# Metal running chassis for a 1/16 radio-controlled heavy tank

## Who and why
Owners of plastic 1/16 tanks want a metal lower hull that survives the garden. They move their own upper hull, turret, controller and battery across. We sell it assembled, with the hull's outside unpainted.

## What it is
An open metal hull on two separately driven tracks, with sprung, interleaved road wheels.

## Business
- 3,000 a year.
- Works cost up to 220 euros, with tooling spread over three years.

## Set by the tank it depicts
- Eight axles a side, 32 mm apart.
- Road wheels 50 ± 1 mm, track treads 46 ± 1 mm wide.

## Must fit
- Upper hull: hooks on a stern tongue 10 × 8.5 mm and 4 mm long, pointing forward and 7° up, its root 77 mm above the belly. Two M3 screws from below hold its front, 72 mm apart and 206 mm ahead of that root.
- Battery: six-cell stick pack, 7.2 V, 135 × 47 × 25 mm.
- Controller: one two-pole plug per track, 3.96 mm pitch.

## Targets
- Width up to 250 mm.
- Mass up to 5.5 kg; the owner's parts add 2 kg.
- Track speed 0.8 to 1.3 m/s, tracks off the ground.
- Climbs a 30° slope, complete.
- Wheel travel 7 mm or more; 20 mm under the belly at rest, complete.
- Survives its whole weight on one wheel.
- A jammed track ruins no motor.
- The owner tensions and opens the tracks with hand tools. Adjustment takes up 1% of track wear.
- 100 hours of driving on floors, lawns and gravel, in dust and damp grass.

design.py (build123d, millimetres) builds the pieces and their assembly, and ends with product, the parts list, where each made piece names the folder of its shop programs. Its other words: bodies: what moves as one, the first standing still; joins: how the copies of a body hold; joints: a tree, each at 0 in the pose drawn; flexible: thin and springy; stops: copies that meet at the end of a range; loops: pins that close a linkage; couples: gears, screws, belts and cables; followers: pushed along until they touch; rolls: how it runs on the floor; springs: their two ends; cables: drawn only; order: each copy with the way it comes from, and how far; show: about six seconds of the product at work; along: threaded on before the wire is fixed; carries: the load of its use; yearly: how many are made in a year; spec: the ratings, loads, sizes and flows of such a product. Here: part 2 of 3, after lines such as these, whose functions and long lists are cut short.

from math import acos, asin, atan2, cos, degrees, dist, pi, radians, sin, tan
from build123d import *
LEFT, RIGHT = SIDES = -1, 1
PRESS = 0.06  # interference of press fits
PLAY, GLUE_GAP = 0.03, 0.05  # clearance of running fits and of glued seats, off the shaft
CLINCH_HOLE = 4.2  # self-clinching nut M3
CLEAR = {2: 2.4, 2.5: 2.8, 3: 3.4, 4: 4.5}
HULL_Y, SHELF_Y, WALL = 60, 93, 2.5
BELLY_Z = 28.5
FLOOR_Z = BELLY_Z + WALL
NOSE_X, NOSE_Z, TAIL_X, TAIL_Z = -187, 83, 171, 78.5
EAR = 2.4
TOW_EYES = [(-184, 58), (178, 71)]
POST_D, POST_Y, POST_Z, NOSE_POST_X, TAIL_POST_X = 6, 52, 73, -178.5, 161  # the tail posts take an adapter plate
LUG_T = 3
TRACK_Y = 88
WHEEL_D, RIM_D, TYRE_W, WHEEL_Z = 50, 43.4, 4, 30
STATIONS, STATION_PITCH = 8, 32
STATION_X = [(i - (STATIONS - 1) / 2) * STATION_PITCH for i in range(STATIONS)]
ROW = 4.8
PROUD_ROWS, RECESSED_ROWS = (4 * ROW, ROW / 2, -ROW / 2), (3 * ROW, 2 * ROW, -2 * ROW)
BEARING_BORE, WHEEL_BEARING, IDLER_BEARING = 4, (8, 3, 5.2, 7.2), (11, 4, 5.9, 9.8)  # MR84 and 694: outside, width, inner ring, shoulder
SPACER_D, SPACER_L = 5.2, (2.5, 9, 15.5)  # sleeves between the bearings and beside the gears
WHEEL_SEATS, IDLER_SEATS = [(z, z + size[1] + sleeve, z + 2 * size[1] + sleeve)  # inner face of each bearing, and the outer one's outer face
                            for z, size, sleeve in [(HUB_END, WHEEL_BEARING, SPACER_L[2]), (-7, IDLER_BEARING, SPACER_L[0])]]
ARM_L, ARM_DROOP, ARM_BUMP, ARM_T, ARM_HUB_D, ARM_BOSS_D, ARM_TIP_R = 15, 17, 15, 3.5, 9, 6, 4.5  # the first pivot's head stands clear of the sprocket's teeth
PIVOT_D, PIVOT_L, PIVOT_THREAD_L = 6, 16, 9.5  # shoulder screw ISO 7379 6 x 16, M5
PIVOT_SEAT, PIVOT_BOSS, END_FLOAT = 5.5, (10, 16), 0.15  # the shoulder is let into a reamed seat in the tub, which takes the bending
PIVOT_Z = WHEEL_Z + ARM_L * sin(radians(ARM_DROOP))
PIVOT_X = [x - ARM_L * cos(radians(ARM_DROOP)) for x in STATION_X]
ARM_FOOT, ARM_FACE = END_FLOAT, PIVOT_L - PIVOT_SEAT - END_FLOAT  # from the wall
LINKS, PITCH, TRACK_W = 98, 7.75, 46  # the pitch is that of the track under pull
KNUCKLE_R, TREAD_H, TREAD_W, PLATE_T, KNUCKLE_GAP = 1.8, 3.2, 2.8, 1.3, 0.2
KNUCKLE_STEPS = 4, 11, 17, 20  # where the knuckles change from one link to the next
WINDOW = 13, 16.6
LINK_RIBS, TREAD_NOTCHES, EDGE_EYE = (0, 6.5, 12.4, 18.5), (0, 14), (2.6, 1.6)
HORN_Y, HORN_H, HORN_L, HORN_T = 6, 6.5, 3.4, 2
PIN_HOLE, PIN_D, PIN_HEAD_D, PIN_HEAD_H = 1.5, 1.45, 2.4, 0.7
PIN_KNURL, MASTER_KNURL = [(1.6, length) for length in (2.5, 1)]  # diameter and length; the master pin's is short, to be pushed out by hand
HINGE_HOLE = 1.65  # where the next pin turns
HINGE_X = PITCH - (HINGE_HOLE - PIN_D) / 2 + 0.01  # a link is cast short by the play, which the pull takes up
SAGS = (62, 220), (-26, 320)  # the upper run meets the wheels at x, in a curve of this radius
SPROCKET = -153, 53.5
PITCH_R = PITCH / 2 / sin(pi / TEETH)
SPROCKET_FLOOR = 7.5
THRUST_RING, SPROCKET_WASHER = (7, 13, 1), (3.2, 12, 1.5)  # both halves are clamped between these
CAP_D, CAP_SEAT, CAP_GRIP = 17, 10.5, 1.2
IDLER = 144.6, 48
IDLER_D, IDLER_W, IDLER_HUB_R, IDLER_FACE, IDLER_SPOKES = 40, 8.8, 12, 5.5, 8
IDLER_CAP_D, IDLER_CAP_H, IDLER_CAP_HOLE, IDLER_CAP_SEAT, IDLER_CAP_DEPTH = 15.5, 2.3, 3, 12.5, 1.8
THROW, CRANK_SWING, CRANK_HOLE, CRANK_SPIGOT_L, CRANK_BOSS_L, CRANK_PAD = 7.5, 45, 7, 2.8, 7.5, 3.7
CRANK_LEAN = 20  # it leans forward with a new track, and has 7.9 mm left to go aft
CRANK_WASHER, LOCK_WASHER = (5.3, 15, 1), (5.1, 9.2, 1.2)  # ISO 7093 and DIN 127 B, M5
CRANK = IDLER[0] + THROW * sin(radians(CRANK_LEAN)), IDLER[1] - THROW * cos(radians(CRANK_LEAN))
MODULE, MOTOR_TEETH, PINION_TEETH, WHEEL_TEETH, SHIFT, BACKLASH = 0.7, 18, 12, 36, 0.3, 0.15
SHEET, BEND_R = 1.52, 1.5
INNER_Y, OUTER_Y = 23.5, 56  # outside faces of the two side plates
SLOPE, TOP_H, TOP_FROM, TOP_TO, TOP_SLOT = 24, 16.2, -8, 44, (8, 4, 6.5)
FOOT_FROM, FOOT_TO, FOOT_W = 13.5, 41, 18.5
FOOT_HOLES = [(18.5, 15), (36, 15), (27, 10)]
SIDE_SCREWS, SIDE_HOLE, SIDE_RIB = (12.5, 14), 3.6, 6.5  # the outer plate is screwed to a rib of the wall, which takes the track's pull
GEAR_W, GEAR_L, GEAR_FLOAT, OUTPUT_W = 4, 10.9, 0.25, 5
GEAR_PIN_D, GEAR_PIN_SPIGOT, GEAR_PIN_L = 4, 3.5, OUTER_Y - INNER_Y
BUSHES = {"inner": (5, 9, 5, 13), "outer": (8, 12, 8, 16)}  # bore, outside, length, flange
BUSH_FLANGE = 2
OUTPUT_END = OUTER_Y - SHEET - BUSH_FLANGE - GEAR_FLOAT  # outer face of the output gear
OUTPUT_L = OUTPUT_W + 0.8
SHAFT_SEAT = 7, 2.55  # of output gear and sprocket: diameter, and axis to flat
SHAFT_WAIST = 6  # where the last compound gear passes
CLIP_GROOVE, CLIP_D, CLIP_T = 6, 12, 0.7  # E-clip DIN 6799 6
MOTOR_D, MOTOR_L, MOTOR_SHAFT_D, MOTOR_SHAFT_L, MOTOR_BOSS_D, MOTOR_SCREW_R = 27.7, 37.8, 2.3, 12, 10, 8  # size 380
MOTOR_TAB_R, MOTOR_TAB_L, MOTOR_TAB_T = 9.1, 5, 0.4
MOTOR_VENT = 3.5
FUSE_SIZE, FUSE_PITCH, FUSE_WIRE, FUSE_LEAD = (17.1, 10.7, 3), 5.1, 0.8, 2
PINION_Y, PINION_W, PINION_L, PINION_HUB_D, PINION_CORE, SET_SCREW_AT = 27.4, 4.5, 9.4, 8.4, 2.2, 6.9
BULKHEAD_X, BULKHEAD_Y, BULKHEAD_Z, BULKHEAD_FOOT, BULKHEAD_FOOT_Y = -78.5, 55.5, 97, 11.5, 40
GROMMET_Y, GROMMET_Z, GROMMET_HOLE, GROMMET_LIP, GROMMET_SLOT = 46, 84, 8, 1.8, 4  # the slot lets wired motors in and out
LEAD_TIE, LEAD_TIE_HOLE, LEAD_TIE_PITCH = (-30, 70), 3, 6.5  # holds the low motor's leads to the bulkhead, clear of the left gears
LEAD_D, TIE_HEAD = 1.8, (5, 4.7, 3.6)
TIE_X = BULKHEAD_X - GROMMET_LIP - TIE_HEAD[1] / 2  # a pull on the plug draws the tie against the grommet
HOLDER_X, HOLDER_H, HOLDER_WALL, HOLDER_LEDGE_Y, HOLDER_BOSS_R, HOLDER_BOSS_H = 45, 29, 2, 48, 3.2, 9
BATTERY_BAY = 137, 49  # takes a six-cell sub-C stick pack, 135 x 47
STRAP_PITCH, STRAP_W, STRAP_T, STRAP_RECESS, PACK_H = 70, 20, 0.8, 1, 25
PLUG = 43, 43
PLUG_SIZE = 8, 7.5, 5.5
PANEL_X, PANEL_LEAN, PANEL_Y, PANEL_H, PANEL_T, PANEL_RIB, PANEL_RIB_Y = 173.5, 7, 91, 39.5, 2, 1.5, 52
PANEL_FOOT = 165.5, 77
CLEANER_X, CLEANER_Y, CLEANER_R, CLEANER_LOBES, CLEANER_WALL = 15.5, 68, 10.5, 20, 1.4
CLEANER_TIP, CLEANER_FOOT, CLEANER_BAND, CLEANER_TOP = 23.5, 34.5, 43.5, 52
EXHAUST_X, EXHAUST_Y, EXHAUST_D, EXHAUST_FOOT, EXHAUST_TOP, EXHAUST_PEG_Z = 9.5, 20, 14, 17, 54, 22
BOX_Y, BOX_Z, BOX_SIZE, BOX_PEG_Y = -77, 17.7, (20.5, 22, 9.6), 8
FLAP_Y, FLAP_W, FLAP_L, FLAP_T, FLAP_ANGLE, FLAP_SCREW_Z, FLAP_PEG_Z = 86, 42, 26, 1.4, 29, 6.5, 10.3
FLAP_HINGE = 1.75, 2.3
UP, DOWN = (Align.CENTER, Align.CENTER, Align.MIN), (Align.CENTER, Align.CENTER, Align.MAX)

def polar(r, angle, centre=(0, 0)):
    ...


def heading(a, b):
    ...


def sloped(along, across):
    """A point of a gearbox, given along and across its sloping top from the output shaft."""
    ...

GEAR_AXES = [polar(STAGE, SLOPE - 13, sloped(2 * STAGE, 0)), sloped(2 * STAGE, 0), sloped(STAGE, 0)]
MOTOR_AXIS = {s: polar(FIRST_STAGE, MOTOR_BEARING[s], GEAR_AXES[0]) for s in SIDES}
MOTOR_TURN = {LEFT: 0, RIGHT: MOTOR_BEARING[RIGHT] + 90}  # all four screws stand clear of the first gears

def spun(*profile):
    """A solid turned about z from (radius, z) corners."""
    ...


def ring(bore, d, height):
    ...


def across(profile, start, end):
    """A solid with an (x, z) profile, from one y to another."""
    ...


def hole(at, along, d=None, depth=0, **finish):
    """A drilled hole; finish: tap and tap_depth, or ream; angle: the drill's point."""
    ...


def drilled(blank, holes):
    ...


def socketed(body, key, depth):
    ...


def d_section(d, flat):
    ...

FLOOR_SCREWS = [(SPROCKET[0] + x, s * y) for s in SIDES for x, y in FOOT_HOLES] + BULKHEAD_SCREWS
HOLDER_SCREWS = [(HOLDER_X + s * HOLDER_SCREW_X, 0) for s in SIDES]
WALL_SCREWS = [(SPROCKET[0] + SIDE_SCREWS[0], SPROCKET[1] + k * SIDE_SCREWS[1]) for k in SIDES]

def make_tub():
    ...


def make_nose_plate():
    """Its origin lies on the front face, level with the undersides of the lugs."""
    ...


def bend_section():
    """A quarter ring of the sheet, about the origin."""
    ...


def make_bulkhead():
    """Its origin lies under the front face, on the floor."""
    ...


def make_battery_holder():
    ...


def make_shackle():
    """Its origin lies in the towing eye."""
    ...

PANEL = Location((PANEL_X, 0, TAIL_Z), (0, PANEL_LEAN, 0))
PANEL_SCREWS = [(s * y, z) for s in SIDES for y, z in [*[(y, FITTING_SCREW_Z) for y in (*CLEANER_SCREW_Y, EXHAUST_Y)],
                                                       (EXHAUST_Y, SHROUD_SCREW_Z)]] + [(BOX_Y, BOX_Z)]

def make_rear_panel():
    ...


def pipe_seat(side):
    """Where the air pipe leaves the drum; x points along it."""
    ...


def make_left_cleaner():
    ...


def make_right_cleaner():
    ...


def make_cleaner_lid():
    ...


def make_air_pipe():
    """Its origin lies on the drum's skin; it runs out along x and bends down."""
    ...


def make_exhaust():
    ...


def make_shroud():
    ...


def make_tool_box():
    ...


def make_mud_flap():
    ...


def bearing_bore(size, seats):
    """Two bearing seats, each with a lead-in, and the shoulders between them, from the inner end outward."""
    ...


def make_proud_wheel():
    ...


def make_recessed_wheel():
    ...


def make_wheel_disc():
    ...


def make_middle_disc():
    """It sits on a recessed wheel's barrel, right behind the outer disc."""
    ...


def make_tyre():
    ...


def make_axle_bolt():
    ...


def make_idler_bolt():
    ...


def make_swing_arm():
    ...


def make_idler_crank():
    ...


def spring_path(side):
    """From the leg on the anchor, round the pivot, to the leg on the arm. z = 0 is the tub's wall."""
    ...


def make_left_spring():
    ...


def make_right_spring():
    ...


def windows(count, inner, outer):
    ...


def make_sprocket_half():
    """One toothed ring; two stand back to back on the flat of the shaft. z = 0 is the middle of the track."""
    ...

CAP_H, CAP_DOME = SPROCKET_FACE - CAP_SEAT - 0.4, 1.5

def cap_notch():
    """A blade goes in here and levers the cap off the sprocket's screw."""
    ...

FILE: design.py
def make_sprocket_cap():
    r = (CAP_D + PRESS) / 2
    with BuildPart() as cap:
        add(spun((r - 1.3, 0), (r - 0.3, 0), (r, 0.3), (r, CAP_GRIP), (r - 0.1, CAP_GRIP), (r - 0.1, CAP_H), (r - 0.8, CAP_H),
                 (2, CAP_H + CAP_DOME), (0, CAP_H + CAP_DOME), (0, CAP_H), (2, CAP_H), (r - 1.5, CAP_H - 1.2)))
        with Locations((0, 0, CAP_H)):  # cast nuts, centre plug and grease nipple
            with PolarLocations(5.8, 5):
                Cone(1.5, 1.1, 1.7, align=UP)
            with Locations((0, 0, 0.3), (*polar(3.3, 36), 0.3)):
                Cone(1.1, 0.8, 2, align=UP)
        add(cap_notch(), mode=Mode.SUBTRACT)
    return cap.part


IDLER_WEB = 1, 3.8


def make_idler():
    r, w, (back, front) = IDLER_D / 2, IDLER_W / 2, IDLER_WEB
    with BuildPart() as idler:
        add(spun(*bearing_bore(IDLER_BEARING, IDLER_SEATS), (IDLER_CAP_SEAT / 2, IDLER_SEATS[2]), (IDLER_CAP_SEAT / 2, IDLER_FACE), (IDLER_HUB_R - 0.3, IDLER_FACE),
                 (IDLER_HUB_R, front), (r - 1.8, front), (r - 1.7, w), (r - 0.1, w), (r, back), (r - 0.1, -w), (r - 1.6, -w), (r - 1.8, back),
                 (IDLER_HUB_R - 0.5, back), (IDLER_HUB_R - 1.4, front - 0.6), (8.4, front - 0.6), (7.7, back), (7.4, IDLER_SEATS[0])))
        with BuildSketch(Plane.XY.offset(back)):
            add(windows(IDLER_SPOKES, IDLER_HUB_R + 0.2, r - 2))
        extrude(amount=front - back, taper=-2, mode=Mode.SUBTRACT)
        with Locations((0, 0, IDLER_FACE)), PolarLocations(9.8, 6):  # cast bolt heads
            Cone(1.3, 1, 1, align=UP)
    return idler.part


IDLER_CAP_POCKET = 6.5, 1.3  # diameter and floor
IDLER_CAP_PROFILE = [(IDLER_CAP_SEAT / 2 - 0.3, -IDLER_CAP_DEPTH), ((IDLER_CAP_SEAT + PRESS) / 2, 0.3 - IDLER_CAP_DEPTH), ((IDLER_CAP_SEAT + PRESS) / 2, 0),
                     (IDLER_CAP_D / 2, 0), (IDLER_CAP_D / 2, 0.5), (2.5, IDLER_CAP_H)]


def make_idler_cap():
    pocket, floor = IDLER_CAP_POCKET
    return spun(*IDLER_CAP_PROFILE, (IDLER_CAP_HOLE / 2, IDLER_CAP_H), (IDLER_CAP_HOLE / 2, floor), (pocket / 2, floor), (pocket / 2, -IDLER_CAP_DEPTH))


# ---------------------------------------------------------------- track

KNUCKLE_ROOM = KNUCKLE_R + KNUCKLE_GAP
HINGE_BAYS = [(s * (a + b) / 2, b - a) for s in SIDES for a, b in (KNUCKLE_STEPS[:2], KNUCKLE_STEPS[2:])]  # middle and width


def hinge_bays():
    """Room for the knuckles of the link before; the tread bar runs on under them."""
    with BuildPart() as bays:
        for y, width in HINGE_BAYS:
            with BuildSketch(Plane.XZ.offset(-y)):
                Circle(KNUCKLE_ROOM)
                Polygon((0, -KNUCKLE_ROOM), (0, 0), (KNUCKLE_ROOM, 0), (KNUCKLE_ROOM, 2), (-3, 2), (-3, -KNUCKLE_ROOM), align=None)
            extrude(amount=width / 2, both=True)
    return bays.part


def pin_ways(reach=TRACK_W / 2):
    """Both pin holes, which the die's slides core from the sides."""
    with BuildPart() as ways:
        with BuildSketch(Plane.XZ):
            Circle(PIN_HOLE / 2)
            with Locations((HINGE_X, 0)):
                Circle(HINGE_HOLE / 2)
        extrude(amount=reach, both=True)
    return ways.part


def make_track_link():
    """Its own pin lies on the y axis and the next one at x = PITCH; +z faces the wheels."""
    edge, far, foot = TRACK_W / 2, PITCH - KNUCKLE_ROOM, TREAD_W / 2
    with BuildPart() as link:
        with BuildSketch(Plane.XZ):  # knuckle and tread bar, from edge to edge
            Circle(KNUCKLE_R)
            Polygon((-KNUCKLE_R, 0), (-foot, -TREAD_H), (foot, -TREAD_H), (KNUCKLE_R, 0), align=None)
        extrude(amount=edge, both=True)
        for start, end, inset in (0, WINDOW[0], 0), (WINDOW[1], edge - 0.3, 2):  # plate and wing, each gusseted to the bar
            add(across([(0, 0), (far, 0), (far, PLATE_T), (0, PLATE_T)], start, end))
            add(across([(0, 0), (foot, -TREAD_H), (3.3, -0.7), (3.4, 0)], start, end - inset))
        with BuildSketch(Plane.XY.offset(PLATE_T)):
            with Locations((PITCH / 2, KNUCKLE_STEPS[3] + 0.3 + EDGE_EYE[1] / 2)):
                Rectangle(*EDGE_EYE)
        extrude(amount=-TREAD_H - PLATE_T, mode=Mode.SUBTRACT)
        for y in LINK_RIBS:
            add(across([(2.4, 0), (2.4, -1.7), (5.2, -0.9), (5.6, 0)], max(y - 0.5, 0), y + 0.5))
        for y, width in HINGE_BAYS[2:]:  # the knuckles that turn on the next pin
            with BuildSketch(Plane.XZ.offset(-y)):
                with Locations((PITCH, 0)):
                    Circle(KNUCKLE_R)
                    Rectangle(KNUCKLE_ROOM, PLATE_T, align=(Align.MAX, Align.MIN))
            extrude(amount=width / 2 - KNUCKLE_GAP, both=True)
        for z, size in (PLATE_T, 1), (HORN_H, 0.5):
            with BuildSketch(Plane.XY.offset(z)):
                with Locations((PITCH / 2, HORN_Y)):
                    Rectangle(HORN_L * size, HORN_T * size)
        loft()
        mirror(about=Plane.XZ)
        with Locations(*{(0, s * y, -TREAD_H) for s in SIDES for y in TREAD_NOTCHES}):  # notches between the tread's four pads
            Box(2 * TREAD_W, 3, 0.4, align=UP, mode=Mode.SUBTRACT)
        add(hinge_bays(), mode=Mode.SUBTRACT)
        add(pin_ways(), mode=Mode.SUBTRACT)
    return link.part


def pin_profile(knurl):
    """The origin lies under the head; the knurl below that grips the link's end knuckle."""
    (d, length), head = knurl, PIN_HEAD_D / 2
    return [(0, -TRACK_W + 0.3), (PIN_D / 2, -TRACK_W + 0.3), (PIN_D / 2, -length - 0.3), (d / 2, -length), (d / 2, 0),
            (head, 0), (head, PIN_HEAD_H - 0.2), (head - 0.2, PIN_HEAD_H), (0, PIN_HEAD_H)]


def make_track_pin():
    return spun(*pin_profile(PIN_KNURL))


def make_master_pin():
    """Its head faces the hull: it is pushed in from outside, and drawn with pliers."""
    return spun(*pin_profile(MASTER_KNURL))


def track_course():
    """The pins' line as (start, heading, length, radius) runs and arcs: ground, idler, upper run, sprocket."""
    rolling = WHEEL_D / 2 + KNUCKLE_R
    rounds = [((STATION_X[0], WHEEL_Z), rolling), ((STATION_X[-1], WHEEL_Z), rolling), (IDLER, IDLER_D / 2 + KNUCKLE_R + 0.1),
              *[((x, WHEEL_Z + rolling + r), -r) for x, r in SAGS], (SPROCKET, PITCH_R)]
    pairs = list(zip(rounds, rounds[1:] + rounds[:1]))
    ways = [heading(a, b) - degrees(asin((rb - ra) / dist(a, b))) for (a, ra), (b, rb) in pairs]
    course = []
    for ((a, ra), (b, rb)), way, following in zip(pairs, ways, ways[1:] + ways[:1]):
        start, end = polar(ra, way - 90, a), polar(rb, way - 90, b)
        turn = (following - way) % (360 if rb > 0 else -360)
        course += [(start, way, dist(start, end), 0), (end, way, radians(turn) * rb, rb)]
    return course


def track_pins(advance=0):
    """The (x, z) of every pin once the track has run on by so many millimetres."""
    course = track_course()
    total, chord = sum(run[2] for run in course), PITCH

    def point(s):
        s %= total
        for start, way, length, r in course:
            if s <= length:
                return polar(r, way - 90 + degrees(s / r), polar(r, way + 90, start)) if r else polar(s, way, start)
            s -= length

    for _ in range(4):  # the last link closes the loop
        marks = [advance]
        for _ in range(LINKS):
            step = chord
            for _ in range(4):
                step += chord - dist(point(marks[-1]), point(marks[-1] + step))
            marks.append(marks[-1] + step)
        chord *= total / (marks[-1] - advance)
    return [point(s) for s in marks[:-1]]


def link_headings(pins):
    return [heading(a, b) for a, b in zip(pins, pins[1:] + pins[:1])]


def link_bends(pins):
    ways = link_headings(pins)
    return [(ways[i] - ways[i - 1] + 180) % 360 - 180 for i in range(LINKS)]


# ---------------------------------------------------------------- gearboxes

def gear_section(teeth, shift):
    """Involute teeth of 20 degrees, the first on the x axis."""
    pitch, angle = MODULE * teeth / 2, radians(20)
    base, tip, root = pitch * cos(angle), pitch + MODULE * (1 + shift), pitch - MODULE * (1.25 - shift)
    thickness = MODULE * (pi / 2 + 2 * shift * tan(angle)) - BACKLASH / 2

    def half_angle(r):
        roll = acos(min(base / r, 1))
        return degrees(thickness / 2 / pitch + tan(angle) - angle - tan(roll) + roll)

    start = max(base, root)
    radii = [start, start + (tip - start) * 0.4, tip]
    with BuildSketch() as section:
        with BuildLine():
            for middle in (360 * k / teeth for k in range(teeth)):
                for s in SIDES:
                    ThreePointArc(*[polar(r, middle + s * half_angle(r)) for r in radii])
                    if root < start:
                        Line(*[polar(r, middle + s * half_angle(r)) for r in (root, start)])
                Line(*[polar(tip, middle + s * half_angle(tip)) for s in SIDES])
                Line(polar(root, middle + half_angle(root)), polar(root, middle + 360 / teeth - half_angle(root)))
        make_face()
    return section.sketch


def make_compound_gear():
    with BuildPart() as gear:
        extrude(gear_section(WHEEL_TEETH, -SHIFT), GEAR_W)
        extrude(gear_section(PINION_TEETH, SHIFT), GEAR_L)
        Cylinder(GEAR_PIN_D / 2, GEAR_L, align=UP, mode=Mode.SUBTRACT)
    return gear.part


OUTPUT_BORE = SHAFT_SEAT[0] + 2 * PLAY, SHAFT_SEAT[1] + PLAY  # as sintered, it needs more room than a cut bore


def make_output_gear():
    with BuildPart() as gear:
        extrude(gear_section(WHEEL_TEETH, -SHIFT), OUTPUT_W)
        Cylinder(6, OUTPUT_L, align=UP)
        extrude(d_section(*OUTPUT_BORE), OUTPUT_L, mode=Mode.SUBTRACT)
    return gear.part


def pressed_motor_pinion():
    with BuildPart() as pinion:
        extrude(gear_section(MOTOR_TEETH, SHIFT), PINION_W)
        Cylinder(PINION_HUB_D / 2, PINION_L, align=UP)
        Cylinder(PINION_CORE / 2, PINION_L, align=UP, mode=Mode.SUBTRACT)
    return pinion.part


PINION_HOLES = [hole((0, 0, 0), (0, 0, 1), MOTOR_SHAFT_D, PINION_L + 2, ream=MOTOR_SHAFT_D + 2 * PLAY),
                hole((PINION_HUB_D / 2, 0, SET_SCREW_AT), (-1, 0, 0), depth=PINION_HUB_D + 2, tap=3, tap_depth=PINION_HUB_D + 1)]


def make_motor_pinion():
    return drilled(pressed_motor_pinion(), PINION_HOLES)


def spacer(length):
    with BuildPart() as sleeve:
        Cylinder(SPACER_D / 2, length, align=UP)
        Hole(GEAR_PIN_D / 2 + 0.05)
    return sleeve.part


def make_short_spacer():
    return spacer(SPACER_L[0])


def make_middle_spacer():
    return spacer(SPACER_L[1])


def make_long_spacer():
    return spacer(SPACER_L[2])

GEAR_PIN_LAND = OUTER_Y - SHEET - INNER_Y
GEAR_PIN_STEPS = [(GEAR_PIN_SPIGOT - PLAY, 0, SHEET), (GEAR_PIN_D - PLAY, SHEET, GEAR_PIN_LAND), (GEAR_PIN_D + PRESS, GEAR_PIN_LAND, GEAR_PIN_L)]


def stepped(steps):
    """A pin or shaft from its (diameter, start, end) steps, chamfered at both ends."""
    with BuildPart() as shaft:
        for d, start, end in steps:
            with Locations((0, 0, start)):
                Cylinder(d / 2, end - start, align=UP)
        ends = shaft.edges().filter_by(GeomType.CIRCLE).sort_by(Axis.Z)
        chamfer([ends[0], ends[-1]], 0.3)
    return shaft.part


def make_gear_pin():
    """Its shoulder stops on the inner plate, its land is pressed into the outer one, and the tub's wall stands behind it."""
    return stepped(GEAR_PIN_STEPS)


SHAFT_END = TRACK_Y + SPROCKET_FLOOR - 0.4
CLIP_Y = OUTPUT_END - OUTPUT_L - CLIP_T - 0.05
SHOULDERS = INNER_Y - 1.5, INNER_Y + SHEET + BUSH_FLANGE + GEAR_FLOAT, CLIP_Y - 1.2, OUTPUT_END, TRACK_Y - SPROCKET_FLOOR - THRUST_RING[2], SHAFT_END
SHAFT_STEPS = [(d - PLAY, start, end) for d, start, end in zip(
    (BUSHES["inner"][0], SHAFT_WAIST, SHAFT_SEAT[0], BUSHES["outer"][0], SHAFT_SEAT[0]), SHOULDERS, SHOULDERS[1:])]
SHAFT_FLAT, SHAFT_FLATS = SHAFT_SEAT[1] - PLAY / 2, [(SHOULDERS[1], OUTPUT_END), SHOULDERS[-2:]]
SHAFT_HOLES = [hole((0, 0, SHAFT_END), (0, 0, -1), depth=10, tap=3, tap_depth=8)]


def make_output_shaft():
    """z = 0 is the middle of the hull."""
    with BuildPart() as shaft:
        add(stepped(SHAFT_STEPS))
        for start, end in SHAFT_FLATS:
            with Locations((SHAFT_FLAT, 0, start)):
                Box(SHAFT_SEAT[0], SHAFT_SEAT[0], end - start, align=(Align.MIN, Align.CENTER, Align.MIN), mode=Mode.SUBTRACT)
        with Locations((0, 0, CLIP_Y)):
            add(ring(CLIP_GROOVE, CLIP_D, CLIP_T + 0.05), mode=Mode.SUBTRACT)
    return drilled(shaft.part, SHAFT_HOLES)


PLATE_TOP = TOP_H - SHEET - BEND_R  # where the bends begin
PLATE_FOOT = FLOOR_Z - SPROCKET[1] + SHEET + BEND_R


def inner_plate(side):
    aft = [(FOOT_TO, 12)] if side == LEFT else [(FOOT_TO, PLATE_FOOT + 2), (FOOT_TO + 10, 0)]  # the left one swings in past the right motor
    with BuildSketch() as plate:
        Polygon(sloped(TOP_FROM, PLATE_TOP), sloped(TOP_FROM - 2, -4), (FOOT_FROM, PLATE_FOOT + 2), (FOOT_FROM, PLATE_FOOT), (FOOT_TO, PLATE_FOOT),
                *aft, sloped(TOP_TO + 10, 8), sloped(TOP_TO, 8), sloped(TOP_TO, PLATE_TOP), align=None)
        with Locations(GEAR_AXES[0]):
            Circle(10)
        with Locations(MOTOR_AXIS[side]):
            Circle(MOTOR_D / 2)
    return plate.sketch


def outer_plate():
    lug = [(SIDE_SCREWS[0] + k * 5, -SIDE_SCREWS[1] - 5) for k in SIDES]
    with BuildSketch() as plate:
        Polygon(sloped(TOP_FROM, PLATE_TOP), sloped(TOP_FROM - 2, -4), sloped(-5, -10), *lug, sloped(20, -10), sloped(TOP_TO + 9, -10),
                sloped(TOP_TO + 12, -6), sloped(TOP_TO + 12, -1), sloped(TOP_TO, 8), sloped(TOP_TO, PLATE_TOP), align=None)
    return plate.sketch


def top_web(width):
    """The sloping top, flat, with x along the slope and y across."""
    length, slot, apart = TOP_SLOT
    with BuildSketch() as web:
        with Locations(((TOP_FROM + TOP_TO) / 2, 0)):
            Rectangle(TOP_TO - TOP_FROM, width)
            with GridLocations(TOP_TO - TOP_FROM, 2 * apart, 2, 2):
                SlotOverall(2 * length, slot, mode=Mode.SUBTRACT)
    return web.sketch


def frame_holes(side):
    """All are cut in one jig after bending; the seats are reamed in line from the outer plate."""
    pairs = [((0, 0), BUSHES["outer"][1], BUSHES["inner"][1], 0.2), *[(at, GEAR_PIN_D, GEAR_PIN_SPIGOT, 0.1) for at in GEAR_AXES]]
    motor = [(MOTOR_AXIS[side], MOTOR_BOSS_D + 0.1), *[(polar(k * MOTOR_SCREW_R, MOTOR_TURN[side], MOTOR_AXIS[side]), CLEAR[2.5]) for k in SIDES],
             (polar(MOTOR_SCREW_R, MOTOR_TURN[side] - side * 90, MOTOR_AXIS[side]), MOTOR_VENT)]
    return [*[hole((x, -side * y, OUTER_Y), (0, 0, -1), d - stock, depth, ream=d)
              for (x, y), outer, inner, stock in pairs for d, depth in [(outer, 4), (inner, OUTER_Y - INNER_Y + 1.2)]],
            *[hole((x, -side * y, INNER_Y), (0, 0, 1), d, 4) for (x, y), d in motor],
            *[hole((SIDE_SCREWS[0], k * SIDE_SCREWS[1], OUTER_Y), (0, 0, -1), CLINCH_HOLE, 3.5) for k in SIDES],
            *[hole((x, -side * (FLOOR_Z - SPROCKET[1]), y), (0, -side, 0), CLINCH_HOLE, 3.5) for x, y in FOOT_HOLES]]


def gearbox_frame(side):
    """Its z axis is the output shaft's, from the middle of the hull."""
    reach, slope = BEND_R + SHEET, Rot(0, 0, SLOPE)
    with BuildPart() as frame:
        extrude(Pos(0, 0, INNER_Y) * inner_plate(side), SHEET)
        extrude(Pos(0, 0, OUTER_Y) * outer_plate(), -SHEET)
        extrude(slope * Plane.XZ.location * Pos(0, (INNER_Y + OUTER_Y) / 2, -TOP_H) * top_web(OUTER_Y - INNER_Y - 2 * reach), SHEET)
        for z, turn in (INNER_Y + reach, -90), (OUTER_Y - reach, 0):
            extrude(slope * Plane.YZ.location * Pos(PLATE_TOP, z, TOP_FROM) * Rot(0, 0, turn) * bend_section(), TOP_TO - TOP_FROM)
        with BuildSketch(Plane.YZ.offset(FOOT_FROM)):  # foot
            with Locations((PLATE_FOOT, INNER_Y - BEND_R)):
                add(bend_section(), rotation=90)
                with Locations((-reach, 0)):
                    Rectangle(SHEET, FOOT_W - BEND_R, align=(Align.MIN, Align.MAX))
        extrude(amount=FOOT_TO - FOOT_FROM)
        if side == RIGHT:
            mirror(about=Plane.XZ, mode=Mode.REPLACE)
    return drilled(frame.part, frame_holes(side))


def make_left_frame():
    return gearbox_frame(LEFT)


def make_right_frame():
    return gearbox_frame(RIGHT)


# ---------------------------------------------------------------- bought parts

def pan_screw(d, length, head, height):
    with BuildPart() as screw:
        Cylinder(head / 2, height, align=UP)
        fillet(screw.edges().sort_by(Axis.Z)[-1], height / 2)
        with Locations((0, 0, height)), PolarLocations(0, 2, 0, 180):
            Box(head / 2, d / 5, height / 2, align=DOWN, mode=Mode.SUBTRACT)
        Cylinder(d / 2, length, align=DOWN)
    return screw.part


def cap_screw(d, length, head, key):
    return socketed(spun((0, -length), (d / 2, -length), (d / 2, 0), (head / 2, 0), (head / 2, 0.9 * d), (0.45 * head, d), (0, d)), key, 0.55 * d)


def button_screw(d, length, head, height, key):
    with BuildPart() as screw:
        Cylinder(head / 2, height, align=UP)
        fillet(screw.edges().sort_by(Axis.Z)[-1], 0.8 * height)
        Cylinder(d / 2, length, align=DOWN)
    return socketed(screw.part, key, 0.7 * height)


def make_pivot_screw():
    r = PIVOT_D / 2
    return socketed(spun((0, -PIVOT_THREAD_L), (2.5, -PIVOT_THREAD_L), (2.5, -2.4), (1.93, -2.4), (1.93, 0), (r, 0), (r, PIVOT_L), (5, PIVOT_L),
                         (5, PIVOT_L + 4.1), (4.6, PIVOT_L + 4.5), (0, PIVOT_L + 4.5)), 3, 2.4)


def make_lock_nut():
    with BuildPart() as nut:
        with BuildSketch():
            RegularPolygon(5.5 / 2, 6, major_radius=False)
        extrude(amount=2.4)
        add(spun((0, 2.4), (2.6, 2.4), (2.6, 3.6), (2.2, 4), (0, 4)))
        Hole(1.5)
    return nut.part


def make_lock_washer():
    with BuildPart() as washer:
        add(ring(*LOCK_WASHER))
        Box(LOCK_WASHER[1], 0.5, LOCK_WASHER[2], align=(Align.MIN, Align.CENTER, Align.MIN), mode=Mode.SUBTRACT)
    return washer.part


def make_clinch_nut():
    return spun((1.5, -0.9), (CLINCH_HOLE / 2, -0.9), (CLINCH_HOLE / 2, 0), (3.15, 0), (3.15, 1.5), (1.5, 1.5))


def bearing_outer(d, w, inner, shoulder):
    lip, seal = shoulder / 2 - 0.1, inner / 2 + 0.05
    return spun((lip, 0), (d / 2, 0), (d / 2, w), (lip, w), (lip, w - 0.3), (seal, w - 0.3), (seal, 0.3), (lip, 0.3))


def bearing_inner(d, w, inner, shoulder):
    return ring(BEARING_BORE, inner, w)


def bush(bore, d, length, flange):
    return spun((bore / 2, BUSH_FLANGE - length), (d / 2, BUSH_FLANGE - length), (d / 2, 0), (flange / 2, 0), (flange / 2, BUSH_FLANGE), (bore / 2, BUSH_FLANGE))


def make_clip():
    with BuildPart() as clip:
        add(ring(CLIP_GROOVE, CLIP_D, CLIP_T))
        with BuildSketch():
            Rectangle(CLIP_D, 5.2, align=(Align.MIN, Align.CENTER))
        extrude(amount=CLIP_T, mode=Mode.SUBTRACT)
    return clip.part


def make_grommet():
    r, back = GROMMET_HOLE / 2, SHEET + GROMMET_LIP
    return spun((2.5, -GROMMET_LIP), (6, -GROMMET_LIP), (6, 0), (r, 0), (r, SHEET), (6, SHEET), (6, back), (2.5, back))


def make_cable_tie():
    """It is drawn tight round two leads, which run along x."""
    r, (length, width, height) = LEAD_D + 0.1, TIE_HEAD
    with BuildPart() as tie:
        with Locations((0, -r - 0.5, -r)):  # head, with the tail cut flush in its slot
            Box(width, length, height, align=DOWN)
            Box(3.1, 2, height, align=DOWN, mode=Mode.SUBTRACT)
            Box(2.5, 1, height, align=DOWN)
        with BuildSketch(Plane.YZ):
            for size, mode in (r + 1, Mode.ADD), (r, Mode.SUBTRACT):
                Circle(size, mode=mode)
                Rectangle(size, size, align=Align.MAX, mode=mode)
        extrude(amount=1.25, both=True)
    return tie.part


def make_lead_tie():
    """It goes round two leads and through the bulkhead, on whose front face its origin lies; its head stands behind."""
    half, (length, width, height) = LEAD_TIE_PITCH / 2, TIE_HEAD
    with BuildPart() as tie:
        with BuildSketch(Plane.XZ):
            with Locations(((SHEET - LEAD_D) / 2, 0)):
                RectangleRounded(SHEET + LEAD_D + 2, 2 * half + 1, 1)
                Rectangle(SHEET + LEAD_D, 2 * half - 1, mode=Mode.SUBTRACT)
        extrude(amount=1.25, both=True)
        with Locations((SHEET + height / 2, 0, half)):  # head, with the tail cut flush in its slot
            Box(height, width, length)
            with Locations((1, 0, 1)):
                Box(height, 3.1, 1, mode=Mode.SUBTRACT)
    return tie.part


def make_strap():
    """It goes round the pack and the holder's floor; its ends lap on top."""
    lap, top = 12, HOLDER_WALL + PACK_H + STRAP_T
    with BuildPart() as strap:
        with BuildSketch(Plane.YZ):
            with Locations((0, STRAP_RECESS)):
                inside = RectangleRounded(BATTERY_BAY[1] - 2, HOLDER_WALL + PACK_H - STRAP_RECESS, 0.8, align=(Align.CENTER, Align.MIN))
            offset(amount=STRAP_T)
            add(inside, mode=Mode.SUBTRACT)
            with Locations((-lap, top)):
                Rectangle(2 * lap + 3, STRAP_T + 0.1, align=Align.MIN)
            with Locations((lap, top + 0.1)):
                Rectangle(2 * lap, 0.1, align=Align.MAX, mode=Mode.SUBTRACT)
                Rectangle(1, STRAP_T + 0.1, align=Align.MAX, mode=Mode.SUBTRACT)
        extrude(amount=STRAP_W / 2, both=True)
    return strap.part


FUSE_Y = (MOTOR_BOSS_D + FUSE_SIZE[1]) / 2 + 0.5  # beside the motor's rear bearing
FUSE_X = -7.5  # where its leads leave it


def make_fuse():
    """It lies on the motor's end, about whose axis it is drawn, and feels its heat; one lead is bent to a terminal."""
    length, width, thickness = FUSE_SIZE
    near, tab = FUSE_Y - FUSE_PITCH / 2, -MOTOR_TAB_R - (FUSE_WIRE + MOTOR_TAB_T) / 2
    with BuildPart() as fuse:
        with BuildSketch():
            with Locations((FUSE_X + length / 2, FUSE_Y)):
                RectangleRounded(length, width, 1)
        extrude(amount=thickness / 2, both=True)
        with Locations(Plane((FUSE_X, near + FUSE_PITCH, 0), z_dir=(-1, 0, 0))):
            Cylinder(FUSE_WIRE / 2, FUSE_LEAD, align=UP)
        with BuildLine() as lead:
            FilletPolyline((FUSE_X, near), (tab, near), (tab, -1), radius=1.5)
        with BuildSketch(Plane((FUSE_X, near, 0), z_dir=(-1, 0, 0))):
            Circle(FUSE_WIRE / 2)
        sweep(path=lead.wire())
    return fuse.part


def make_motor():
    r, can = MOTOR_D / 2, MOTOR_L - 5.5
    with BuildPart() as motor:
        add(spun((0, -3), (1.17, -3), (1.17, 2), (MOTOR_BOSS_D / 2, 2), (MOTOR_BOSS_D / 2, 0), (r - 0.6, 0), (r, -0.6), (r, -can), (r - 0.5, -can),
                 (r - 0.5, -MOTOR_L), (5, -MOTOR_L), (5, -MOTOR_L - 2.5), (0, -MOTOR_L - 2.5)))
        with PolarLocations(MOTOR_SCREW_R, 2):
            Cylinder(2.5 / 2, 3, align=DOWN, mode=Mode.SUBTRACT)
        with PolarLocations(MOTOR_SCREW_R, 2, 90):  # vents
            Cylinder(MOTOR_VENT / 2, 3, align=DOWN, mode=Mode.SUBTRACT)
        with Locations((0, 0, -MOTOR_L)), PolarLocations(MOTOR_TAB_R, 2):  # terminals
            Box(MOTOR_TAB_T, 2.8, MOTOR_TAB_L, align=DOWN)
        with Locations((0, 0, 4 - can)), PolarLocations(r, 2, 110):  # cooling slots
            Box(4, 9, 2.5, mode=Mode.SUBTRACT)
    return motor.part


def make_motor_shaft():
    r = MOTOR_SHAFT_D / 2
    return spun((0, -2.9), (r, -2.9), (r, MOTOR_SHAFT_L - 0.2), (r - 0.2, MOTOR_SHAFT_L), (0, MOTOR_SHAFT_L))


def make_plug():
    length, width, height = PLUG_SIZE
    with BuildPart() as plug:
        Box(length, width, height, align=UP)
        with Locations((length / 2, 0, height / 2)), GridLocations(0, 4, 1, 2):
            Box(6, 1.5, 1.5, mode=Mode.SUBTRACT)
    return plug.part


# ---------------------------------------------------------------- places

def place(side, at, out=TRACK_Y, turn=0):
    """Sets a piece's z axis on (x, z), so far out on one side; turn is anticlockwise as seen from the left."""
    return Pos(at[0], side * out, at[1]) * Rot(-90 * side, 0, 0) * Rot(0, 0, -side * turn)


def in_gearbox(at):
    return SPROCKET[0] + at[0], SPROCKET[1] + at[1]


PINS = track_pins()
SPROCKET_TURN = heading(SPROCKET, min(PINS))


def gear_turns(side):
    """The turn of the motor pinion and of each compound gear at which all teeth mesh."""
    axes, turns = [(0, 0), *GEAR_AXES[::-1], MOTOR_AXIS[side]], [SPROCKET_TURN]
    for driven, driver, teeth in zip(axes, axes[1:], [PINION_TEETH] * 3 + [MOTOR_TEETH]):
        way = heading(driven, driver)
        turns.append(way + 180 + 180 / teeth - (turns[-1] - way) * WHEEL_TEETH / teeth)
    return turns[:0:-1]


FLIP = Rot(180, 0, 0)
UNITS = [(s, i, RECESSED_ROWS if i % 2 else PROUD_ROWS) for s in SIDES for i in range(STATIONS)]
GEAR_Y = [INNER_Y + SHEET + GEAR_FLOAT + length for length in SPACER_L]
GEARS = [(s, k, in_gearbox(at)) for s in SIDES for k, at in enumerate(GEAR_AXES)]
LINK_PLACES = [Location((x, s * TRACK_Y, z), (0, -way, 0)) for s in SIDES for (x, z), way in zip(PINS, link_headings(PINS))]
PIN_PLACES = [at * place(SIDES[n // LINKS], (0, 0), TRACK_W / 2) for n, at in enumerate(LINK_PLACES)]
WHEELS = [(s, (STATION_X[i], WHEEL_Z)) for s, i, _ in UNITS]
DISCS = [(hub, row) for hub, (_, _, rows) in enumerate(UNITS) for row in rows[1:] if row < ROW]  # the others are middle discs
MOTORS = {s: place(s, in_gearbox(MOTOR_AXIS[s]), INNER_Y, MOTOR_TURN[s]) for s in SIDES}
FUSES = {s: MOTORS[s] * Pos(0, 0, -MOTOR_L - FUSE_SIZE[2] / 2) * turn for s, turn in zip(SIDES, (FLIP, Rot()))}  # both hang low
PINIONS = {s: place(s, in_gearbox(MOTOR_AXIS[s]), PINION_Y, gear_turns(s)[0]) for s in SIDES}
SPROCKETS = {s: place(s, SPROCKET, TRACK_Y, SPROCKET_TURN) for s in SIDES}

if __name__ == "__main__":
    link, pin, tyre, disc = make_track_link(), make_track_pin(), make_tyre(), make_wheel_disc()
    proud, recessed, arm, bolt, pivot = make_proud_wheel(), make_recessed_wheel(), make_swing_arm(), make_axle_bolt(), make_pivot_screw()
    left_spring, right_spring, crank, idler, idler_cap = make_left_spring(), make_right_spring(), make_idler_crank(), make_idler(), make_idler_cap()
    outer_ring, inner_ring, middle_disc, nut = bearing_outer(*WHEEL_BEARING), bearing_inner(*WHEEL_BEARING), make_middle_disc(), make_clinch_nut()
    half, cap, shaft = make_sprocket_half(), make_sprocket_cap(), make_output_shaft()
    output_gear, gear, pinion = make_output_gear(), make_compound_gear(), make_motor_pinion()
    spacers, motor, shackle = [make_short_spacer(), make_middle_spacer(), make_long_spacer()], make_motor(), make_shackle()
    lid, pipe, exhaust, shroud, flap = make_cleaner_lid(), make_air_pipe(), make_exhaust(), make_shroud(), make_mud_flap()
    floor_screw, fitting_screw = pan_screw(3, 6, 5.6, 2.4), pan_screw(2, 6, 4, 1.6)
    spacer_places = [[place(s, at, y) for s, k, at in GEARS for y, size in [(GEAR_Y[k] - SPACER_L[k] - 0.03, k), (GEAR_Y[k] + GEAR_L + 0.03, 2 - k)] if size == n]
                     for n in range(3)]
    spacer_places[0] += [place(s, IDLER, TRACK_Y + IDLER_SEATS[0] + IDLER_BEARING[1]) for s in SIDES]
    spacer_places[2] += [place(s, at, TRACK_Y + WHEEL_SEATS[0] + WHEEL_BEARING[1]) for s, at in WHEELS]
    nut_places = [Pos(x, y, FLOOR_Z + SHEET) for x, y in FLOOR_SCREWS] + [place(s, at, OUTER_Y - SHEET) * FLIP for s in SIDES for at in WALL_SCREWS]
    assembly = Compound(children=[
        *[at * link for at in LINK_PLACES],  # Track link
        *[at * pin for n, at in enumerate(PIN_PLACES) if n % LINKS],  # Track pin
        *[at * Pos(0, 0, -TRACK_W) * FLIP * make_master_pin() for at in PIN_PLACES[::LINKS]],  # Master pin
        Location() * make_tub(),  # Tub-1
        Pos(NOSE_X, 0, POST_Z) * make_nose_plate(),  # Nose plate-1
        *[Pos(NOSE_POST_X, s * POST_Y, POST_Z + LUG_T) * pan_screw(3, 8, 5.6, 2.4) for s in SIDES],  # Nose screw
        *[Pos(x, s * (HULL_Y - EAR / 2), z - 0.3) * shackle for s in SIDES for x, z in TOW_EYES],  # Shackle

        Pos(BULKHEAD_X, 0, FLOOR_Z) * make_bulkhead(),  # Bulkhead-1
        *[Location((BULKHEAD_X, s * GROMMET_Y, GROMMET_Z), (0, 90, 0)) * make_grommet() for s in SIDES],  # Grommet
        *[Pos(TIE_X, s * GROMMET_Y, GROMMET_Z) * make_cable_tie() for s in SIDES],  # Cable tie
        Pos(BULKHEAD_X, *LEAD_TIE) * make_lead_tie(),  # Lead tie-1
        Pos(HOLDER_X, 0, FLOOR_Z) * make_battery_holder(),  # Battery holder-1
        *[Pos(HOLDER_X + s * STRAP_PITCH / 2, 0, FLOOR_Z) * make_strap() for s in SIDES],  # Battery strap
        *[Pos(x, y, BELLY_Z) * FLIP * pan_screw(2.9, 9.5, 5.5, 2.4) for x, y in HOLDER_SCREWS],  # Holder screw
        *[Pos(x, y, BELLY_Z) * FLIP * floor_screw for x, y in FLOOR_SCREWS],  # Floor screw
        *[place(s, at, HULL_Y) * pan_screw(3, 8, 5.6, 2.4) for s in SIDES for at in WALL_SCREWS],  # Side screw
        *[at * nut for at in nut_places],  # Clinch nut
        *[Pos(PLUG[0], -s * PLUG[1], FLOOR_Z + HOLDER_H) * make_plug() for s in SIDES],  # Plug
        PANEL * make_rear_panel(),  # Rear panel-1
        *[Pos(PANEL_FOOT[0], s * PANEL_FOOT[1], TAIL_Z - 2.16) * FLIP * pan_screw(3, 10, 5.6, 2.4) for s in SIDES],  # Panel screw
        *[Pos(PANEL_FOOT[0], s * PANEL_FOOT[1], TAIL_Z + LUG_T) * make_lock_nut() for s in SIDES],  # Panel nut
        PANEL * Pos(0, -CLEANER_Y, 0) * make_left_cleaner(),  # Left air cleaner-1
        PANEL * Pos(0, CLEANER_Y, 0) * make_right_cleaner(),  # Right air cleaner-1
        *[PANEL * Pos(CLEANER_X, s * CLEANER_Y, CLEANER_TOP) * lid for s in SIDES],  # Cleaner lid
        *[PANEL * Pos(0, s * CLEANER_Y, 0) * pipe_seat(s) * pipe for s in SIDES],  # Air pipe
        *[PANEL * Pos(0, s * EXHAUST_Y, 0) * exhaust for s in SIDES],  # Exhaust
        *[PANEL * Pos(0, s * EXHAUST_Y, 0) * shroud for s in SIDES],  # Exhaust shroud
        PANEL * Pos(0, BOX_Y, BOX_Z) * make_tool_box(),  # Tool box-1
        *[PANEL * Pos(0, s * FLAP_Y, 0) * flap for s in SIDES],  # Mud flap
        *[PANEL * Location((-PANEL_T, y, z), (0, -90, 0)) * fitting_screw for y, z in PANEL_SCREWS],  # Fitting screw
        *[PANEL * Location((FLAP_HINGE[0], s * FLAP_Y, FLAP_SCREW_Z), (0, 90, 0)) * pan_screw(2, 5, 4, 1.6) for s in SIDES],  # Flap screw
        *[place(s, (PIVOT_X[i], PIVOT_Z), HULL_Y, -ARM_DROOP) * arm for s, i, _ in UNITS],  # Swing arm
        *[place(s, (PIVOT_X[i], PIVOT_Z), HULL_Y - PIVOT_SEAT) * pivot for s, i, _ in UNITS],  # Pivot screw
        *[place(LEFT, (x, PIVOT_Z), HULL_Y) * left_spring for x in PIVOT_X],  # Left spring
        *[place(RIGHT, (x, PIVOT_Z), HULL_Y) * right_spring for x in PIVOT_X],  # Right spring
        *[place(s, (x, WHEEL_Z)) * proud for s in SIDES for x in STATION_X[::2]],  # Proud wheel
        *[place(s, (x, WHEEL_Z)) * recessed for s in SIDES for x in STATION_X[1::2]],  # Recessed wheel
        *[place(*WHEELS[hub], TRACK_Y + row) * disc for hub, row in DISCS],  # Wheel disc
        *[place(s, at, TRACK_Y + RECESSED_ROWS[1]) * middle_disc for s, at in WHEELS[1::2]],  # Middle disc
        *[place(s, (STATION_X[i], WHEEL_Z), TRACK_Y + row) * tyre for s, i, rows in UNITS for row in rows],  # Tyre
        *[place(s, at, TRACK_Y + y) * outer_ring for s, at in WHEELS for y in WHEEL_SEATS[:2]],  # Bearing outer ring
        *[place(s, at, TRACK_Y + y) * inner_ring for s, at in WHEELS for y in WHEEL_SEATS[:2]],  # Bearing inner ring
        *[place(s, at, TRACK_Y + WHEEL_SEATS[2]) * bolt for s, at in WHEELS],  # Axle bolt
        *[place(s, IDLER, TRACK_Y + y) * bearing_outer(*IDLER_BEARING) for s in SIDES for y in IDLER_SEATS[:2]],  # Idler bearing outer ring
        *[place(s, IDLER, TRACK_Y + y) * bearing_inner(*IDLER_BEARING) for s in SIDES for y in IDLER_SEATS[:2]],  # Idler bearing inner ring
        *[place(s, IDLER, TRACK_Y + IDLER_SEATS[2]) * make_idler_bolt() for s in SIDES],  # Idler bolt
        *[place(s, CRANK, HULL_Y, 90 + CRANK_LEAN) * crank for s in SIDES],  # Idler crank
        *[place(s, CRANK, HULL_Y - CRANK_PAD) * FLIP * ring(*CRANK_WASHER) for s in SIDES],  # Crank washer
        *[place(s, CRANK, HULL_Y - CRANK_PAD - CRANK_WASHER[2]) * FLIP * make_lock_washer() for s in SIDES],  # Lock washer
        *[place(s, CRANK, HULL_Y - CRANK_PAD - CRANK_WASHER[2] - LOCK_WASHER[2]) * FLIP * cap_screw(5, 12, 8.5, 4) for s in SIDES],  # Crank screw
        *[place(s, IDLER) * idler for s in SIDES],  # Idler
        *[place(s, IDLER, TRACK_Y + IDLER_FACE) * idler_cap for s in SIDES],  # Idler cap
        *[SPROCKETS[s] * turn * half for s in SIDES for turn in (FLIP, Rot())],  # Sprocket half
        *[SPROCKETS[s] * FLIP * Pos(0, 0, SPROCKET_FLOOR) * ring(*THRUST_RING) for s in SIDES],  # Thrust ring
        *[SPROCKETS[s] * Pos(0, 0, SPROCKET_FLOOR) * ring(*SPROCKET_WASHER) for s in SIDES],  # Sprocket washer
        *[SPROCKETS[s] * Pos(0, 0, SPROCKET_FLOOR + SPROCKET_WASHER[2]) * cap_screw(3, 8, 5.5, 2.5) for s in SIDES],  # Sprocket screw
        *[SPROCKETS[s] * Pos(0, 0, CAP_SEAT) * cap for s in SIDES],  # Sprocket cap
        place(LEFT, SPROCKET, 0) * make_left_frame(),  # Left gearbox frame-1
        place(RIGHT, SPROCKET, 0) * make_right_frame(),  # Right gearbox frame-1
        *[place(s, SPROCKET, INNER_Y + SHEET) * bush(*BUSHES["inner"]) for s in SIDES],  # Inner bush
        *[place(s, SPROCKET, OUTER_Y - SHEET) * FLIP * bush(*BUSHES["outer"]) for s in SIDES],  # Outer bush
        *[place(s, SPROCKET, 0, SPROCKET_TURN) * shaft for s in SIDES],  # Output shaft
        *[place(s, SPROCKET, OUTPUT_END - OUTPUT_L, SPROCKET_TURN) * output_gear for s in SIDES],  # Output gear
        *[place(s, SPROCKET, CLIP_Y + 0.025) * make_clip() for s in SIDES],  # Shaft clip
        *[place(s, at, GEAR_Y[k], gear_turns(s)[k + 1]) * gear for s, k, at in GEARS],  # Compound gear
        *[place(s, at, INNER_Y) * make_gear_pin() for s, _, at in GEARS],  # Gear pin
        *[at * spacers[0] for at in spacer_places[0]],  # Short spacer
        *[at * spacers[1] for at in spacer_places[1]],  # Middle spacer
        *[at * spacers[2] for at in spacer_places[2]],  # Long spacer
        *[MOTORS[s] * motor for s in SIDES],  # Motor
        *[MOTORS[s] * make_motor_shaft() for s in SIDES],  # Motor shaft
        *[FUSES[s] * make_fuse() for s in SIDES],  # Fuse
        *[MOTORS[s] * Pos(k * MOTOR_SCREW_R, 0, SHEET) * button_screw(2.5, 4, 4.7, 1.4, 1.5) for s in SIDES for k in SIDES],  # Motor screw
        *[PINIONS[s] * pinion for s in SIDES],  # Motor pinion
        *[PINIONS[s] * Location((MOTOR_SHAFT_D / 2 + 3, 0, SET_SCREW_AT), (0, 90, 0)) * socketed(Cylinder(1.5, 3, align=DOWN), 1.5, 1.2) for s in SIDES],  # Set screw
    ])


# ---------------------------------------------------------------- the product

SIDE_NAME = {LEFT: "left", RIGHT: "right"}
FORWARD = [0, -1, 0]  # whatever turns this way about its axis rolls toward the nose
BENDS = link_bends(PINS)
LAST_SEATED = max(k for k, at in enumerate(PINS) if dist(at, SPROCKET) < PITCH_R + 0.01)
SHOW_LINKS = 14


def made(name, material, finish, **more):
    return {name: {"folder": name.lower().replace(" ", "_"), "material": material, "finish": finish, **more}}


def nth(name, side, each=1, k=0):
    """The name of a copy, of which each side has so many."""
    return f"{name}-{SIDES.index(side) * each + k + 1}"


def every(name, side, each):
    return [nth(name, side, each, k) for k in range(each)]


def xyz(side, at, out=TRACK_Y):
    return [at[0], side * out, at[1]]


def hinge(name, on, at, **more):
    return {"name": name, "type": "hinge", "on": on, "moves": name, "at": at, "axis": FORWARD, **more}


def put(copies, way=None, travel=40, **more):
    return {"put": [copies] if isinstance(copies, str) else copies, **({"from": list(way), "travel": travel} if way else {}), **more}


def thread(male, d, pitch, start, end):
    return {"male": male, "d": d, "pitch": pitch, "from": list(start), "to": list(end)}


def tapped(holes):
    pitches = {2: 0.4, 3: 0.5, 4: 0.7, 5: 0.8}
    return [thread(False, h["tap"], pitches[h["tap"]], h["at"], Vector(h["at"]) + Vector(h["along"]) * min(h["tap_depth"], 2.1 * h["tap"])) for h in holes if "tap" in h]


bodies, joins, joints, stops, couples, followers, loops, springs, cables, wheels = {"hull": ["Tub-1"]}, [], [], [], [], [], [], [], [], []
ABOVE, BELOW, AFT, AHEAD = (0, 0, 1), (0, 0, -1), (1, 0, 0), (-1, 0, 0)
suspension, gearboxes, running_gear, tracks, locked = [], [], [], [], []
GEAR_SLEEVES = 4  # so many spacers of each length are in the gearboxes


def bearing_rings(name, hub):
    return [[f"{name} {which} ring-{2 * hub + k + 1}" for k in range(2)] for which in ("outer", "inner")]


def add_wheel_station(hub, s, i, rows):
    out, inward, pivot = (0, s, 0), (0, -s, 0), (PIVOT_X[i], PIVOT_Z)
    arm_name, wheel_name = f"{SIDE_NAME[s]} arm {i + 1}", f"{SIDE_NAME[s]} wheel {i + 1}"
    arm, bolt, spring = f"Swing arm-{hub + 1}", f"Axle bolt-{hub + 1}", f"{SIDE_NAME[s].title()} spring-{i + 1}"
    wheel = nth("Recessed wheel" if i % 2 else "Proud wheel", s, STATIONS // 2, i // 2)
    discs = [f"Wheel disc-{DISCS.index((hub, row)) + 1}" if row < ROW else f"Middle disc-{hub // 2 + 1}" for row in rows[1:]]
    tyres = [f"Tyre-{3 * hub + k + 1}" for k in range(3)]
    (outers, inners), sleeve, screw = bearing_rings("Bearing", hub), f"Long spacer-{GEAR_SLEEVES + hub + 1}", f"Pivot screw-{hub + 1}"
    bodies.update({arm_name: [arm, bolt, sleeve, *inners], wheel_name: [wheel, *discs, *tyres, *outers]})
    joins.extend([copy, wheel, "glue"] for copy in [*outers, *discs])  # retaining compound
    joins.extend([*pair, "press"] for pair in zip(tyres, [wheel, *discs]))  # each tyre is stretched over its rim's ridge
    locked.extend([(bolt, arm), (screw, "Tub-1")])
    joints.extend([hinge(arm_name, "hull", xyz(s, pivot, HULL_Y + ARM_FACE / 2), range=[0, ARM_DROOP + ARM_BUMP]),
                   hinge(wheel_name, arm_name, xyz(s, (STATION_X[i], WHEEL_Z)))])
    stops.extend({"joint": arm_name, "at": end, "between": [arm, "Tub-1"]} for end in (0, ARM_DROOP + ARM_BUMP))
    tips = [list((place(s, pivot, HULL_Y) * Pos(spring_path(s) @ end)).position) for end in (0, 1)]
    springs.append({"copy": spring, "from": ["hull", tips[0]], "to": [arm_name, tips[1]]})
    if i in (0, STATIONS - 1):
        wheels.append([wheel_name, tyres[0]])
    under = min(range(LINKS), key=lambda k: dist(PINS[k], (STATION_X[i], 0)))
    # The spring keeps the wheel on whichever link is under it; a bump lifts it to the upper stop, and the slack upper run with it
    followers.append({"joint": arm_name, "between": [tyres[0], nth("Track link", s, LINKS, under)], "toward": -1})
    suspension.extend([put(spring, out), put(arm, out), put(screw, out)])
    unit = [put(wheel), put([outers[0], inners[0]], inward, 10), put(sleeve, out, 35), put([outers[1], inners[1]], out, 25), put(tyres[0], out, 10)]
    unit += [put(copy, inward, 35) for pair in zip(discs, tyres[1:]) for copy in pair]
    fitted = put("@" + wheel_name, out, 60) if i % 2 else put("@" + wheel_name, BELOW, 60)
    return [{"group": wheel_name, "steps": unit}, fitted, put(bolt, out, 60)]


def add_idler(s):
    hub, out, inward = SIDES.index(s), (0, s, 0), (0, -s, 0)
    crank_name, idler_name = f"{SIDE_NAME[s]} tensioner", f"{SIDE_NAME[s]} idler"
    crank, washer, lock, screw, idler, cap = [nth(n, s) for n in ("Idler crank", "Crank washer", "Lock washer", "Crank screw", "Idler", "Idler cap")]
    (outers, inners), sleeve, bolt = bearing_rings("Idler bearing", hub), f"Short spacer-{GEAR_SLEEVES + hub + 1}", nth("Idler bolt", s)
    bodies.update({crank_name: [crank, washer, lock, screw, bolt, sleeve, *inners], idler_name: [idler, cap, *outers]})
    joins.extend([[cap, idler, "press"], *[[copy, idler, "glue"] for copy in outers]])  # retaining compound
    locked.append((bolt, crank))
    swing = [k * CRANK_SWING - CRANK_LEAN for k in SIDES]  # going aft, it draws the sag out of the track and takes up its wear
    joints.extend([hinge(crank_name, "hull", xyz(s, CRANK, HULL_Y), range=swing, holds_by=[washer, "Tub-1"]), hinge(idler_name, crank_name, xyz(s, IDLER))])
    stops.extend({"joint": crank_name, "at": end, "between": [crank, "Tub-1"]} for end in swing)
    suspension.extend([put(crank, out), put(washer, inward, 10), put(lock, inward, 10), put(screw, inward, 20)])
    unit = [put(idler), put([outers[0], inners[0]], inward, 10), put(sleeve, out, 15), put([outers[1], inners[1]], out, 15)]
    return [{"group": idler_name, "steps": unit}, put("@" + idler_name, AFT, 60), put(bolt, out, 50), put(cap, out, 30)]
